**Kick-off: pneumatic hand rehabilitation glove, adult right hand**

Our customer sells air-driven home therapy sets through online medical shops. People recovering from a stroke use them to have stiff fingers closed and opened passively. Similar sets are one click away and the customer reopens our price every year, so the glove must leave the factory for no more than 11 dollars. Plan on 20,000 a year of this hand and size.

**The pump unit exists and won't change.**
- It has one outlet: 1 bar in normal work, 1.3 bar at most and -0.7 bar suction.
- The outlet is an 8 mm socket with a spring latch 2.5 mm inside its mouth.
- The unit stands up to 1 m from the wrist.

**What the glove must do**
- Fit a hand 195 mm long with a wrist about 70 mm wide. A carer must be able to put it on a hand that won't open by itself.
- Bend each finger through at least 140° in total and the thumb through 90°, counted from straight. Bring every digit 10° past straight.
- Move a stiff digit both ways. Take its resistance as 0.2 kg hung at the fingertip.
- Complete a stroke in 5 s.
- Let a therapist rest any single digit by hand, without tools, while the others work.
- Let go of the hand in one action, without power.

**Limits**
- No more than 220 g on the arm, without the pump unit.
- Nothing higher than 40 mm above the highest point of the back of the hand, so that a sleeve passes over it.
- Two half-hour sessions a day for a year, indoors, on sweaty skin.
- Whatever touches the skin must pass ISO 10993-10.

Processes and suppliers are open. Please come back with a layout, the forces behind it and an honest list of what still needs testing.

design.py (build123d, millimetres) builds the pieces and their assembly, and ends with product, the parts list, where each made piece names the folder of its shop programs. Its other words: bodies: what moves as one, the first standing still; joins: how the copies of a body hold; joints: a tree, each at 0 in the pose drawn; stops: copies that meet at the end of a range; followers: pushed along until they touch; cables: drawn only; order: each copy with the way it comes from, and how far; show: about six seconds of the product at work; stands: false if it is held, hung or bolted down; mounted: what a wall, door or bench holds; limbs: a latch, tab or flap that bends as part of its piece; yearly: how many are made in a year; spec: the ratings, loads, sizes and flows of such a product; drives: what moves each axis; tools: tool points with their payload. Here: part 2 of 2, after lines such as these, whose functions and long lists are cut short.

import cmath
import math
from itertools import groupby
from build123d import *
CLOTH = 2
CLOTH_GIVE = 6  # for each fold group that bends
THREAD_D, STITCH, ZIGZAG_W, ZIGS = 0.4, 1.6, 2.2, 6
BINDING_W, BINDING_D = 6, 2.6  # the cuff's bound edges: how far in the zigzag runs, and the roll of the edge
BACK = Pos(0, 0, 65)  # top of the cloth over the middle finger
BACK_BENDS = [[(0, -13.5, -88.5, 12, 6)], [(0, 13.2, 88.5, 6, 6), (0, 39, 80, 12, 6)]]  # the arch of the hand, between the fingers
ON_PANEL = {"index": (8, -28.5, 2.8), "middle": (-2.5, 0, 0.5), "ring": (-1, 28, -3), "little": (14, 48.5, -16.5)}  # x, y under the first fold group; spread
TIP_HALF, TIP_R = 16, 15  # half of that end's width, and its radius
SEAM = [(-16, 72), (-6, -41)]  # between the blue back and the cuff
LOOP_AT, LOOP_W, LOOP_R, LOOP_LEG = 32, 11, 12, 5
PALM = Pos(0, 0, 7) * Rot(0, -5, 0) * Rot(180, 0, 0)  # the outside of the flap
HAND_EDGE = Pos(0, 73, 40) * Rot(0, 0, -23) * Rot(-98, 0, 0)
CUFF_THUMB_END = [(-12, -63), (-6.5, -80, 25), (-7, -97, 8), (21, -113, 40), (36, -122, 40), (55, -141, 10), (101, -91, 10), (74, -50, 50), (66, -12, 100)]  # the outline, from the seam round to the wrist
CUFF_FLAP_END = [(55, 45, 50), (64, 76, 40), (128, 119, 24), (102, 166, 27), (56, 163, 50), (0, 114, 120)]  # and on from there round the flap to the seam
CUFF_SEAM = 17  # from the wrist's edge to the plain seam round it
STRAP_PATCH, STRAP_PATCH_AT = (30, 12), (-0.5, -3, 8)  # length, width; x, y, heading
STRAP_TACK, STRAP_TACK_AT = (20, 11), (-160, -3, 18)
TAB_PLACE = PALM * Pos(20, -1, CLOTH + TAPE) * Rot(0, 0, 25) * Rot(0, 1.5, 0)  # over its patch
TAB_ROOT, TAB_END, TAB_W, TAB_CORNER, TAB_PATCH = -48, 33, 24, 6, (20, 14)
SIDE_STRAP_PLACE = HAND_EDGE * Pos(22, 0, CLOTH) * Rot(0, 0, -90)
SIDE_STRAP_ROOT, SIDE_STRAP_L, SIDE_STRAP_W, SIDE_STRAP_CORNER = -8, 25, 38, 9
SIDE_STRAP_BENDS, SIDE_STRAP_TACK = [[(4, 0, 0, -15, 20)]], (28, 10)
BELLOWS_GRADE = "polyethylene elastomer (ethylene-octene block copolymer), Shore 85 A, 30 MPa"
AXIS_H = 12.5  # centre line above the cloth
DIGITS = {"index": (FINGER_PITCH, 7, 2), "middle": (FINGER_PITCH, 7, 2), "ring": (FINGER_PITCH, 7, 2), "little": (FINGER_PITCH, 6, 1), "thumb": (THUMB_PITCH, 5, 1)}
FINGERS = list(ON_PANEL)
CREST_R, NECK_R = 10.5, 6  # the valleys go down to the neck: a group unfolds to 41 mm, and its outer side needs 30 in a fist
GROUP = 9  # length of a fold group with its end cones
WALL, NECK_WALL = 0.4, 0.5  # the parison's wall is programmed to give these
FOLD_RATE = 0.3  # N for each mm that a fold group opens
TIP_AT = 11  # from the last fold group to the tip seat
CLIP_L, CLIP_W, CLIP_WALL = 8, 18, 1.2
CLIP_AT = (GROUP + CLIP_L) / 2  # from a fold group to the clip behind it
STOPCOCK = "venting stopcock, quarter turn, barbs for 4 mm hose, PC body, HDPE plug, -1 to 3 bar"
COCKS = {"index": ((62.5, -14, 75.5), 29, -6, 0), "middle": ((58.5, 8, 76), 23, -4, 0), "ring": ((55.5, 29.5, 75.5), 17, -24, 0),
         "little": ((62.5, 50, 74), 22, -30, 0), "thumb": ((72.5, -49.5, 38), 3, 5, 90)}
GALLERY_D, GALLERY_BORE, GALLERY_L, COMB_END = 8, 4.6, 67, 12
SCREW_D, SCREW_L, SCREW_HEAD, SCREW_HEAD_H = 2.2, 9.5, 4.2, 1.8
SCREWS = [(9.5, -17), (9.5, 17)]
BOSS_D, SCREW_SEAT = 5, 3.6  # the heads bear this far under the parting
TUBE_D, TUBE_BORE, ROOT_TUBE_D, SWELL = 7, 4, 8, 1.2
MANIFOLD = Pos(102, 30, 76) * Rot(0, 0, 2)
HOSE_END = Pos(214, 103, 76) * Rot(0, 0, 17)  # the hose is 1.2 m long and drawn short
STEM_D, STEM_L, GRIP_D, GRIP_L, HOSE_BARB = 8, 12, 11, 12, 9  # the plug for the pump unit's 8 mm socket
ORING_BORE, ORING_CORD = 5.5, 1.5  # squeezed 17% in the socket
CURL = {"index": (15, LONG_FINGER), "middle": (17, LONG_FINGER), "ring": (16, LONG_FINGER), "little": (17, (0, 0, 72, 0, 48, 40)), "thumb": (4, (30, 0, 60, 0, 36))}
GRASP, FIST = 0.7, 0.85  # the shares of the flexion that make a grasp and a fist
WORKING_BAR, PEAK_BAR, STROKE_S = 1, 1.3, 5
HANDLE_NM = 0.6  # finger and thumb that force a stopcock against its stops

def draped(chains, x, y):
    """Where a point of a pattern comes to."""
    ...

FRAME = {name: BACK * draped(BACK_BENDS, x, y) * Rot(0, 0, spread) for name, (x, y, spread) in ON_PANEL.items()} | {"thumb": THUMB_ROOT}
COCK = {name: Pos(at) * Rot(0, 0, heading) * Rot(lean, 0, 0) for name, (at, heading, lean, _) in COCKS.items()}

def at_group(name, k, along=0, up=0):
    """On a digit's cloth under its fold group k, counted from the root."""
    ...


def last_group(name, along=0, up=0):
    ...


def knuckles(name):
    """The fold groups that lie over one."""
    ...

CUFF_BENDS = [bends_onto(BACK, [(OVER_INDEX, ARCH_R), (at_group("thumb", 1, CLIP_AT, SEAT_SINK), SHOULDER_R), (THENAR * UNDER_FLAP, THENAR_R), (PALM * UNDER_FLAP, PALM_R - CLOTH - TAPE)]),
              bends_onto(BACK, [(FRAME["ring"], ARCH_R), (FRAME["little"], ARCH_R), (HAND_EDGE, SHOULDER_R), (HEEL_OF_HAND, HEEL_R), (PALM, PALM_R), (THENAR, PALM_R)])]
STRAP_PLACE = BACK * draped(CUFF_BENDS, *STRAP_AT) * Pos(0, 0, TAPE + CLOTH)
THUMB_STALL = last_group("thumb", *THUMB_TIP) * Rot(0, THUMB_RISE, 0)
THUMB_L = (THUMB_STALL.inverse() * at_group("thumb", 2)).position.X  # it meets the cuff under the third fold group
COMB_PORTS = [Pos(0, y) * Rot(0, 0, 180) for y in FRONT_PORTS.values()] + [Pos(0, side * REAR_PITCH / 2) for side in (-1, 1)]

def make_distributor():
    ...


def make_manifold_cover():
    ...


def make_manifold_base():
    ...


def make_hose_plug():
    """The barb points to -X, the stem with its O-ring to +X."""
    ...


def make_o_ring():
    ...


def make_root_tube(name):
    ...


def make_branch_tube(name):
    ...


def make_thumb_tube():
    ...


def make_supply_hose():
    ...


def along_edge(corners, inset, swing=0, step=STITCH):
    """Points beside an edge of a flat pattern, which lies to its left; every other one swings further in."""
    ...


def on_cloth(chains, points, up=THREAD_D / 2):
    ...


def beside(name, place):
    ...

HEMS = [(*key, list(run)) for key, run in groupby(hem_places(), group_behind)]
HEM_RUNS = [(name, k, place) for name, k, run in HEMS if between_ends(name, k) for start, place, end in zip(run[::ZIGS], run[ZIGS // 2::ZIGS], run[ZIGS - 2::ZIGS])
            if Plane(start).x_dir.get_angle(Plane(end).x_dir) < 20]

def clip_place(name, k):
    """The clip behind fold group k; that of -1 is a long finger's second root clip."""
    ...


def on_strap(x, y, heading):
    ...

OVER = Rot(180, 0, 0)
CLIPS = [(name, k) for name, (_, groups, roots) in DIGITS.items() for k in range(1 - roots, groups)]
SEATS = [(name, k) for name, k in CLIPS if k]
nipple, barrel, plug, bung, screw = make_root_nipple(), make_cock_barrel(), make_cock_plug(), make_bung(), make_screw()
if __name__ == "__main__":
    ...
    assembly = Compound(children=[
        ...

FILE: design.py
        *[COCK[name] * Rot(0, 0, -COCKS[name][3]) * plug for name in DIGITS],  # Stopcock plug
        make_root_tube("index"),  # Index root tube-1
        make_root_tube("middle"),  # Middle root tube-1
        make_root_tube("ring"),  # Ring root tube-1
        make_root_tube("little"),  # Little root tube-1
        make_root_tube("thumb"),  # Thumb root tube-1
        make_branch_tube("index"),  # Index branch tube-1
        make_branch_tube("middle"),  # Middle branch tube-1
        make_branch_tube("ring"),  # Ring branch tube-1
        make_branch_tube("little"),  # Little branch tube-1
        make_thumb_tube(),  # Thumb branch tube-1
        make_supply_hose(),  # Supply hose-1
        MANIFOLD * make_distributor(),  # Distributor-1
        *[MANIFOLD * Rot(turn, 0, 0) * Pos(0, 0, GALLERY_L / 2) * bung for turn in (90, -90)],  # Bung
        MANIFOLD * make_manifold_cover(),  # Manifold cover-1
        MANIFOLD * make_manifold_base(),  # Manifold base-1
        *[MANIFOLD * Pos(x, y, -SCREW_SEAT) * OVER * screw for x, y in SCREWS],  # Screw
        HOSE_END * make_hose_plug(),  # Hose plug-1
        HOSE_END * Pos(GRIP_L + STEM_L - 4, 0) * Rot(0, 90, 0) * make_o_ring(),  # O-ring-1
    ])

BLUE, BLUE_THREAD, BLACK_CLOTH, BLACK, WHITE = "#1447e0 fabric", "#0b2a96 fabric", "#17171a fabric", "#161618 plastic", "#f2f2f4 plastic"
BELLOWS = ("Finger bellows", "Little bellows", "Thumb bellows")
MADE = {
    **{name: ("fabric", BLACK_CLOTH) for name in ("Cuff", "Side strap", "Strap patch", "Tab patch", "Flap patch")},
    **{name: ("fabric", BLUE) for name in ("Glove back", "Finger pocket", "Finger loop", "Thumb back", "Thumb pocket", "Palm strap", "Palm tab")},
    **{name: ("LDPE", BLACK) for name in BELLOWS}, "Root nipple": ("HDPE", BLACK),
    **{name: ("PA6", BLACK) for name in ("Root seat", "Tip seat")},
    **{name: ("PP", BLACK) for name in ("Clip seat", "Clip cap", "Tip cap")},
    **{name: ("ABS", BLACK) for name in ("Distributor", "Bung", "Manifold cover", "Manifold base")},
    "Hose plug": ("acetal (POM)", WHITE),
}
pieces = {name: {"folder": name.lower().replace(" ", "_"), "material": material, "finish": finish} for name, (material, finish) in MADE.items()}
for name in BELLOWS:
    pieces[name]["grade"] = BELLOWS_GRADE
pieces["Stopcock barrel"] = {"bought": STOPCOCK, "material": "PC", "finish": "clear"}
pieces["Stopcock plug"] = {"bought": STOPCOCK, "material": "HDPE", "finish": WHITE}
for name in DIGITS:
    pieces[f"{name.title()} root tube"] = {"bought": "silicone tube 8 x 4, cut to length", "material": "silicone", "finish": "#55555c rubber", "tube": ROOT_TUBE_D}
    pieces[f"{name.title()} branch tube"] = {"bought": "TPU tube 7 x 4, cut to length", "material": "TPU", "finish": BLACK, "tube": TUBE_D}
pieces["Supply hose"] = {"bought": "TPU tube 7 x 4, cut to length", "material": "TPU", "finish": BLACK, "tube": TUBE_D}
for name in ("Hem thread", "Tip hem", "Thumb seam"):
    pieces[name] = {"bought": "polyester sewing thread, tex 40", "material": "fabric", "finish": BLUE_THREAD}
pieces["Screw"] = {"bought": f"TAPPING {SCREW_D}x{SCREW_L}"}
pieces["O-ring"] = {"bought": f"ORING {ORING_BORE}x{ORING_CORD}"}

# The cloth and the bellows' thin folds bend with the digit; the caps' legs spring as they snap in
for name in ("Cuff", "Glove back", "Thumb back", *BELLOWS, "Clip cap", "Tip cap"):
    pieces[name]["flexible"] = True


def way(place, direction=(0, 0, 1)):
    return [round(v, 4) for v in (place * Pos(direction)).position - place.position]


def spot(place):
    return [round(v, 3) for v in place.position]


def number(name):
    return list(DIGITS).index(name) + 1


def bellows_of(name):
    return f"Finger bellows-{number(name)}" if name in FINGERS[:3] else f"{name.title()} bellows-1"


def pocket_of(name):
    return "Thumb pocket-1" if name == "thumb" else f"Finger pocket-{number(name)}"


def seam_of(name):
    return "Thumb seam-1" if name == "thumb" else f"Tip hem-{number(name)}"


def clip(name, k):
    """Seat and cap behind fold group k; those of the tip come after the last."""
    if k == DIGITS[name][1]:
        return f"Tip seat-{number(name)}", f"Tip cap-{number(name)}"
    return f"Clip seat-{SEATS.index((name, k)) + 1}" if k else f"Root seat-{number(name)}", f"Clip cap-{CLIPS.index((name, k)) + 1}"


CLOTH_PLACES = {"Cuff-1": BACK, "Glove back-1": BACK, "Thumb back-1": THUMB_STALL}
HEM_COPIES = {f"Hem thread-{n}": (name, k) for n, (name, k, _) in enumerate(HEM_RUNS, 1)}
ON_CUFF = {"index": 1, "middle": 0, "ring": 1, "little": 1, "thumb": 2}  # each digit's last clip on the cuff


def cloth_under(name, k):
    return "Cuff-1" if k <= ON_CUFF[name] else "Thumb back-1" if name == "thumb" else "Glove back-1"


def curling(name):
    """The fold groups from the first knuckle on."""
    return range(knuckles(name)[0], DIGITS[name][1])


def step_name(name, k):
    """A digit's steps are its fold groups from the first knuckle on, and then its tip."""
    return f"{name} {k - knuckles(name)[0] + 1}"


def bay(name, k):
    """The stretch of cloth, from one knuckle to the next or to the tip, that carries the clip behind fold group k."""
    if k == DIGITS[name][1]:
        return step_name(name, k)
    passed = sum(knuckle < k for knuckle in knuckles(name))
    return f"bay {number(name)}.{passed}" if passed else "hand"


def swing(name, k, share=1):
    """The one turn that a digit's bends add up to in a grasp, up to that share of the one under fold group k. The wearer's knuckles lead the fingers straight down."""
    back, flexions = CURL[name]
    frame = Pos(FRAME[name].position) * Rot(0, 0, ON_PANEL[name][2]) if name in FINGERS else FRAME[name]
    bends = [*flexions[:k], flexions[k] * share]
    turn, shift = 1, 0
    for group, angle in enumerate(bends):
        at, step = (frame.inverse() * at_group(name, group, 0, -CLOTH / 2)).position, cmath.rect(1, math.radians(GRASP * angle))
        turn, shift = turn * step, shift + turn * complex(at.X, at.Z) * (1 - step)
    centre = shift / (1 - turn)
    return {"at": spot(frame * Pos(centre.real, 0, centre.imag)), "axis": way(frame, (0, -1, 0)),
            "range": [round(-back * sum(flexions[:k + (share == 1)]) / sum(flexions), 1), sum(bends)]}


def fold_swing(name, k):
    """A fold group between two long bones lies at half of its knuckle's angle."""
    return swing(name, k, 0.5 if k in knuckles(name)[:-1] and k + 1 not in knuckles(name) else 1)


def stretch(piece_place, rear, front, half):
    """The box, as a piece has it, round a digit between two places."""
    (x0, y0, z0), (x1, y1, z1) = (spot(piece_place.inverse() * end) for end in (front, rear))
    return [[x0, min(y0, y1) - half, min(z0, z1) - half], [x1, max(y0, y1) + half, max(z0, z1) + half]]


def fold_limb(name, k):
    """A fold group, from the middle of the clip behind it to that of the next."""
    front = at_group(name, k + 1, CLIP_AT if k + 1 in curling(name) else -GROUP, AXIS_H)
    return {"name": step_name(name, k), "of": bellows_of(name), "box": stretch(at_group(name, 0, 0, AXIS_H), at_group(name, k, CLIP_AT if k else GROUP / 2, AXIS_H), front, 2 * CREST_R), **fold_swing(name, k)}


def cloth_limb(name, k):
    """The cloth from a knuckle on, with all that is sewn on it."""
    pitch, groups, _ = DIGITS[name]
    own, cloth = bay(name, k + 1), cloth_under(name, k + 1)
    clips = [n for n in range(groups + 1) if bay(name, n) == own]
    carried = [copy for n in clips for copy in clip(name, n)] + [copy for copy, (finger, n) in HEM_COPIES.items() if bay(finger, n + 1) == own]
    carried += [f"Finger loop-{number(name)}"] * (name in FINGERS and groups - 1 - LOOP_AT // pitch in clips)
    carried += ["Thumb back-1"] * (cloth == "Cuff-1") + [pocket_of(name), seam_of(name)] * (groups in clips)
    rear, front, half = at_group(name, k), last_group(name, -3 * pitch) if groups in clips else at_group(name, clips[-1]), TIP_HALF + 1
    if cloth == "Cuff-1":
        front = at_group(name, clips[-1] + 1)
    if cloth == "Thumb back-1":  # its seam stays with the cuff
        rear, half = at_group(name, k, -CLOTH * (k == ON_CUFF[name])), THUMB_L
    return {"name": own, "of": cloth, "box": stretch(CLOTH_PLACES[cloth], rear, front, half), "with": carried, **swing(name, k)}


# N m of a straight digit whose cloth has locked: the air on the bellows' mean section, less the folds' own spring, times the height above the cloth.
# It is the same at every fold group. Suction gives 0.8 of the rating. In a fist on a hand, folds and neoprene leave 0.12 N m for a stiff finger, 0.23 at the peak
def torque(bar):
    thrust = bar / 10 * math.pi * ((CREST_R + NECK_R) / 2 - WALL) ** 2 - FOLD_RATE * CLOTH_GIVE
    return round(thrust * AXIS_H / 1000, 3)


# A digit is one soft axis with one air room. Its one-piece bellows bends all along, and the one-piece cloth (bay 1 index to 5 thumb) at the wearer's knuckles.
# That curve is listed in steps: each fold group is a driven limb, whose angle and centre are what the bends from the hand up to it add up to
# The bellows' necks and bead push the seats down, and the stretched cloth keeps the seats against them
bodies, joints, drives, limbs, followers, joins = {"hand": ["Cuff-1"]}, [], [], [], [], []
for name, (pitch, groups, roots) in DIGITS.items():
    for limb in (fold_limb(name, k) for k in curling(name)):
        limbs.append(limb)
        drives.append({"joint": limb["name"], "by": [bellows_of(name), limb["name"]],
                       "rated": torque(WORKING_BAR), "peak": torque(PEAK_BAR), "speed": round((limb["range"][1] - limb["range"][0]) / STROKE_S)})
    for k, front in zip(knuckles(name), [*knuckles(name)[1:], groups]):
        limbs.append(cloth_limb(name, k))
        followers.append({"joint": bay(name, front), "between": [clip(name, front)[0], step_name(name, front - 1)], "toward": -1})
    for k in range(1 - roots, groups + 1):
        seat_copy, cap_copy = clip(name, k)
        joins += [[cap_copy, seat_copy, "snap"], [seat_copy, cloth_under(name, k), "sew"]]
    nipple_copy, barrel_copy, plug_copy = (f"{piece}-{number(name)}" for piece in ("Root nipple", "Stopcock barrel", "Stopcock plug"))
    root_tube, branch_tube = f"{name.title()} root tube-1", f"{name.title()} branch tube-1"
    joins += [[nipple_copy, bellows_of(name), "weld"], [root_tube, nipple_copy, "press"], [root_tube, barrel_copy, "press"],
              [branch_tube, barrel_copy, "press"], [branch_tube, "Distributor-1", "press"]]
    bodies[f"{name} handle"] = [plug_copy]
    joints.append({"name": f"{name} cock", "type": "hinge", "on": "hand", "moves": f"{name} handle", "at": spot(COCK[name]), "axis": way(COCK[name], (0, 0, -1)),
                   "range": [-COCKS[name][3], 90 - COCKS[name][3]], "holds_by": [plug_copy, barrel_copy]})
joins += [[f"{piece}-{number(name)}", "Glove back-1", "sew"] for piece in ("Finger pocket", "Finger loop", "Tip hem") for name in FINGERS]
joins += [[copy, "Glove back-1", "sew"] for copy in HEM_COPIES]
# The three hook patches lie on the cuff's loop face and peel off it, so they have no join there
joins += [["Glove back-1", "Cuff-1", "sew"], ["Thumb back-1", "Cuff-1", "sew"], ["Thumb pocket-1", "Thumb back-1", "sew"], ["Thumb seam-1", "Thumb pocket-1", "sew"],
          ["Palm strap-1", "Cuff-1", "sew"], ["Side strap-1", "Cuff-1", "sew"], ["Palm tab-1", "Palm strap-1", "sew"],
          ["Flap patch-1", "Cuff-1", "sew"], ["Strap patch-1", "Palm strap-1", "sew"], ["Tab patch-1", "Palm tab-1", "sew"],
          ["Bung-1", "Distributor-1", "glue"], ["Bung-2", "Distributor-1", "glue"], ["Supply hose-1", "Distributor-1", "press"], ["Supply hose-1", "Hose plug-1", "press"]]
stops = [{"joint": f"{name} cock", "at": at - COCKS[name][3], "between": [f"Stopcock plug-{number(name)}", f"Stopcock barrel-{number(name)}"]} for name in DIGITS for at in (0, 90)]


def put(copies, direction=None, travel=30):
    return {"put": copies, **({"from": direction, "travel": travel} if direction else {})}


# The seats go on while back and cuff lie open and flat under a button sewer, whose clamp has a nest for each; loops, pockets and straps come after
order = [put(["Cuff-1"]), put(["Glove back-1"], [-1, 0, 0]), put(["Thumb back-1"], way(THUMB_STALL, (-1, 0, 0)))]
order += [put([clip(name, k)[0] for k in range(1 - roots, groups + 1)], way(FRAME[name])) for name, (_, groups, roots) in DIGITS.items()]
order += [put([f"Finger loop-{number(name)}", pocket_of(name)], way(FRAME[name], (0, 0, -1)), 10) for name in FINGERS]
order += [put(["Thumb pocket-1"], way(THUMB_STALL, (0, 0, -1)), 10), put(["Flap patch-1"], way(PALM, (1, 0, 0)), 60), put(["Side strap-1"], way(HAND_EDGE)),
          *({"put": [copy], "in_place": "threaded"} for copy in [*HEM_COPIES, *map(seam_of, DIGITS)]),
          {"group": "strap", "steps": [put(["Palm strap-1"]), put(["Strap patch-1"], way(STRAP_PLACE, (0, 0, -1)), 10),
                                       put(["Palm tab-1"], way(TAB_PLACE)), put(["Tab patch-1"], way(TAB_PLACE, (0, 0, -1)), 10)]},
          {"put": ["@strap"], "in_place": "wound"}]
for name, (pitch, groups, roots) in DIGITS.items():
    order += [{"group": f"{name} bellows", "steps": [put([bellows_of(name)]), *(put([copy], way(FRAME[name], (1, 0, 0))) for copy in (f"Root nipple-{number(name)}", f"{name.title()} root tube-1"))]},
              put([f"@{name} bellows"], way(FRAME[name])),
              *(put([clip(name, k)[1]], way(clip_place(name, k))) for k in range(1 - roots, groups + 1))]
# The stiff tubes go onto the distributor one at a time, on the bench; the soft root tubes take the finished harness
harness = [put(["Distributor-1"]), put(["Bung-1"], way(MANIFOLD, (0, -1, 0))), put(["Bung-2"], way(MANIFOLD, (0, 1, 0)))]
for name in DIGITS:
    order.append({"group": f"{name} stopcock", "steps": [put([f"Stopcock barrel-{number(name)}", f"Stopcock plug-{number(name)}"]),
                                                         put([f"{name.title()} branch tube-1"], way(COCK[name], (1, 0, 0)))]})
    harness.append(put([f"@{name} stopcock"], way(MANIFOLD * COMB_PORTS[number(name) - 1], (1, 0, 0))))
harness += [put(["Supply hose-1"], way(MANIFOLD, (1, 0, 0))), put(["Manifold base-1"], [0, 0, -1]), put(["Manifold cover-1"], [0, 0, 1]), put(["Screw-1", "Screw-2"], [0, 0, -1]),
            put(["Hose plug-1"], way(HOSE_END, (1, 0, 0))), put(["O-ring-1"], way(HOSE_END, (1, 0, 0)))]
order += [{"group": "harness", "steps": harness}, put(["@harness"], way(COCK["ring"], (1, 0, 0)))]


# ---------------------------------------------------------------- stitches and bindings
def thread(places, finish, d=THREAD_D):
    spots = [place.position for place in places]
    heads = [(spots[min(k + 1, len(spots) - 1)] - spots[max(k - 1, 0)]).normalized() for k in range(len(spots))]
    return {"d": d, "finish": finish, "through": [["hand", spot(place), spot(Pos(head))] for place, head in zip(places, heads)]}


def back_stitches():
    """The hem on the hand's edges, and the zigzag to the cuff where it shows between the seats."""
    seam = on_cloth(BACK_BENDS, along_edge(SEAM, -ZIGZAG_W, 2 * ZIGZAG_W))
    return [*(thread([place * Pos(0, ZIGZAG_W * (n % 2 - 0.5), THREAD_D / 2) for n, place in enumerate(run)], BLUE_THREAD)
              for name, k, run in HEMS if bay(name, k + 1) == "hand" and run[1:]),
            *(thread([at for at in seam if min(beside(near, at), -beside(far, at)) > CLIP_W / 2], BLACK_CLOTH) for near, far in zip(FINGERS, FINGERS[1:]))]


def cuff_stitches():
    """The binding from the thumb round wrist and flap, with its zigzag and its roll, and the plain seam round the wrist."""
    bound, wrist = [*CUFF_THUMB_END[2:], *CUFF_FLAP_END, SEAM[0]], CUFF_THUMB_END[-3:] + CUFF_FLAP_END[:2]
    return [thread(on_cloth(CUFF_BENDS, along_edge(bound, BINDING_W, -ZIGZAG_W)), BLACK_CLOTH),
            thread(on_cloth(CUFF_BENDS, along_edge(bound, -BINDING_D / 2, step=2 * STITCH), -CLOTH / 2), BLACK_CLOTH, d=BINDING_D),
            thread(on_cloth(CUFF_BENDS, along_edge(wrist, CUFF_SEAM, step=2 * STITCH)), BLACK_CLOTH)]


def box_stitch(place, size, finish):
    corners = [(-1, -1), (1, -1), (1, 1), (-1, 1), (-1, -1)]
    return [thread([place * Pos(x * (size[0] - 1) / 2, y * (size[1] - 1) / 2, THREAD_D / 2) for x, y in side], finish) for side in zip(corners, corners[1:])]


PULL_TAB = SIDE_STRAP_PLACE * draped(SIDE_STRAP_BENDS, SIDE_STRAP_L - SIDE_STRAP_CORNER, 0) * Pos(0, 0, -CLOTH) * Rot(180, 0, 90)
stitches = [*back_stitches(), *cuff_stitches(),
            *box_stitch(on_strap(*STRAP_PATCH_AT), STRAP_PATCH, BLUE_THREAD), *box_stitch(on_strap(*STRAP_TACK_AT), STRAP_TACK, BLUE_THREAD),
            *box_stitch(TAB_PLACE, TAB_PATCH, BLUE_THREAD), *box_stitch(PULL_TAB, SIDE_STRAP_TACK, BLACK_CLOTH)]


def curl(names, share):
    return {step_name(name, k): round(share * fold_swing(name, k)["range"][1], 1) for name in names for k in curling(name)}


product = {
    "name": "Pneumatic hand rehabilitation glove", "yearly": 20000,
    "pieces": pieces, "bodies": bodies, "joins": joins, "joints": joints, "stops": stops, "drives": drives,
    "limbs": limbs, "followers": followers, "order": order,
    # The glove has no electrics. Its one supply is air at -0.7 to 1.3 bar from the pump unit, a case of its own:
    # hose plug, supply hose, distributor, and for each digit branch tube, stopcock, root tube, nipple and bellows.
    # Unlatching the plug vents every open digit; one that is shut off is vented by its stopcock. What is listed as cables is the thread and binding of the seams
    "cables": stitches,
    "tools": [{"on": clip(name, DIGITS[name][1])[0], "at": spot(last_group(name, -2 * TIP_AT, -CLOTH)), "payload_kg": 0.2} for name in DIGITS],
    "show": [{"move": {"thumb cock": -90}, "seconds": 0.5},
             {"move": curl(DIGITS, 0.25), "seconds": 0.6, "steady": True},
             {"move": curl(FINGERS, FIST), "seconds": 1.4, "steady": True},
             {"move": curl(FINGERS, 0.25), "seconds": 1, "steady": True},
             {"move": curl(DIGITS, 0), "seconds": 0.5, "steady": True},
             {"move": {f"{name} cock": 90 for name in FINGERS}, "seconds": 0.6},
             {"move": curl(["thumb"], GRASP), "seconds": 1.1},
             {"move": curl(["thumb"], 0), "seconds": 0.8}],
    # Nothing is bolted down: the wearer's hand carries the cuff
    "stands": False, "mounted": ["Cuff-1"],
    "spec": {"grams": 170,
             "loads": [{"in": copy, "bar": PEAK_BAR} for copy in ("Distributor-1", "Stopcock barrel-1", "Finger bellows-1")] + [{"joint": "index cock", "newton_metres": HANDLE_NM}],
             "flows": [{"of": "air", "bar": PEAK_BAR, "in": spot(HOSE_END * Pos(GRIP_L + STEM_L - 1, 0)), "out": spot(last_group(name, 0, AXIS_H)),
                        "open": {f"{name} cock": -COCKS[name][3]}, "shut": {f"{name} cock": 90 - COCKS[name][3]}, "bore": 2.5} for name in DIGITS]},
}
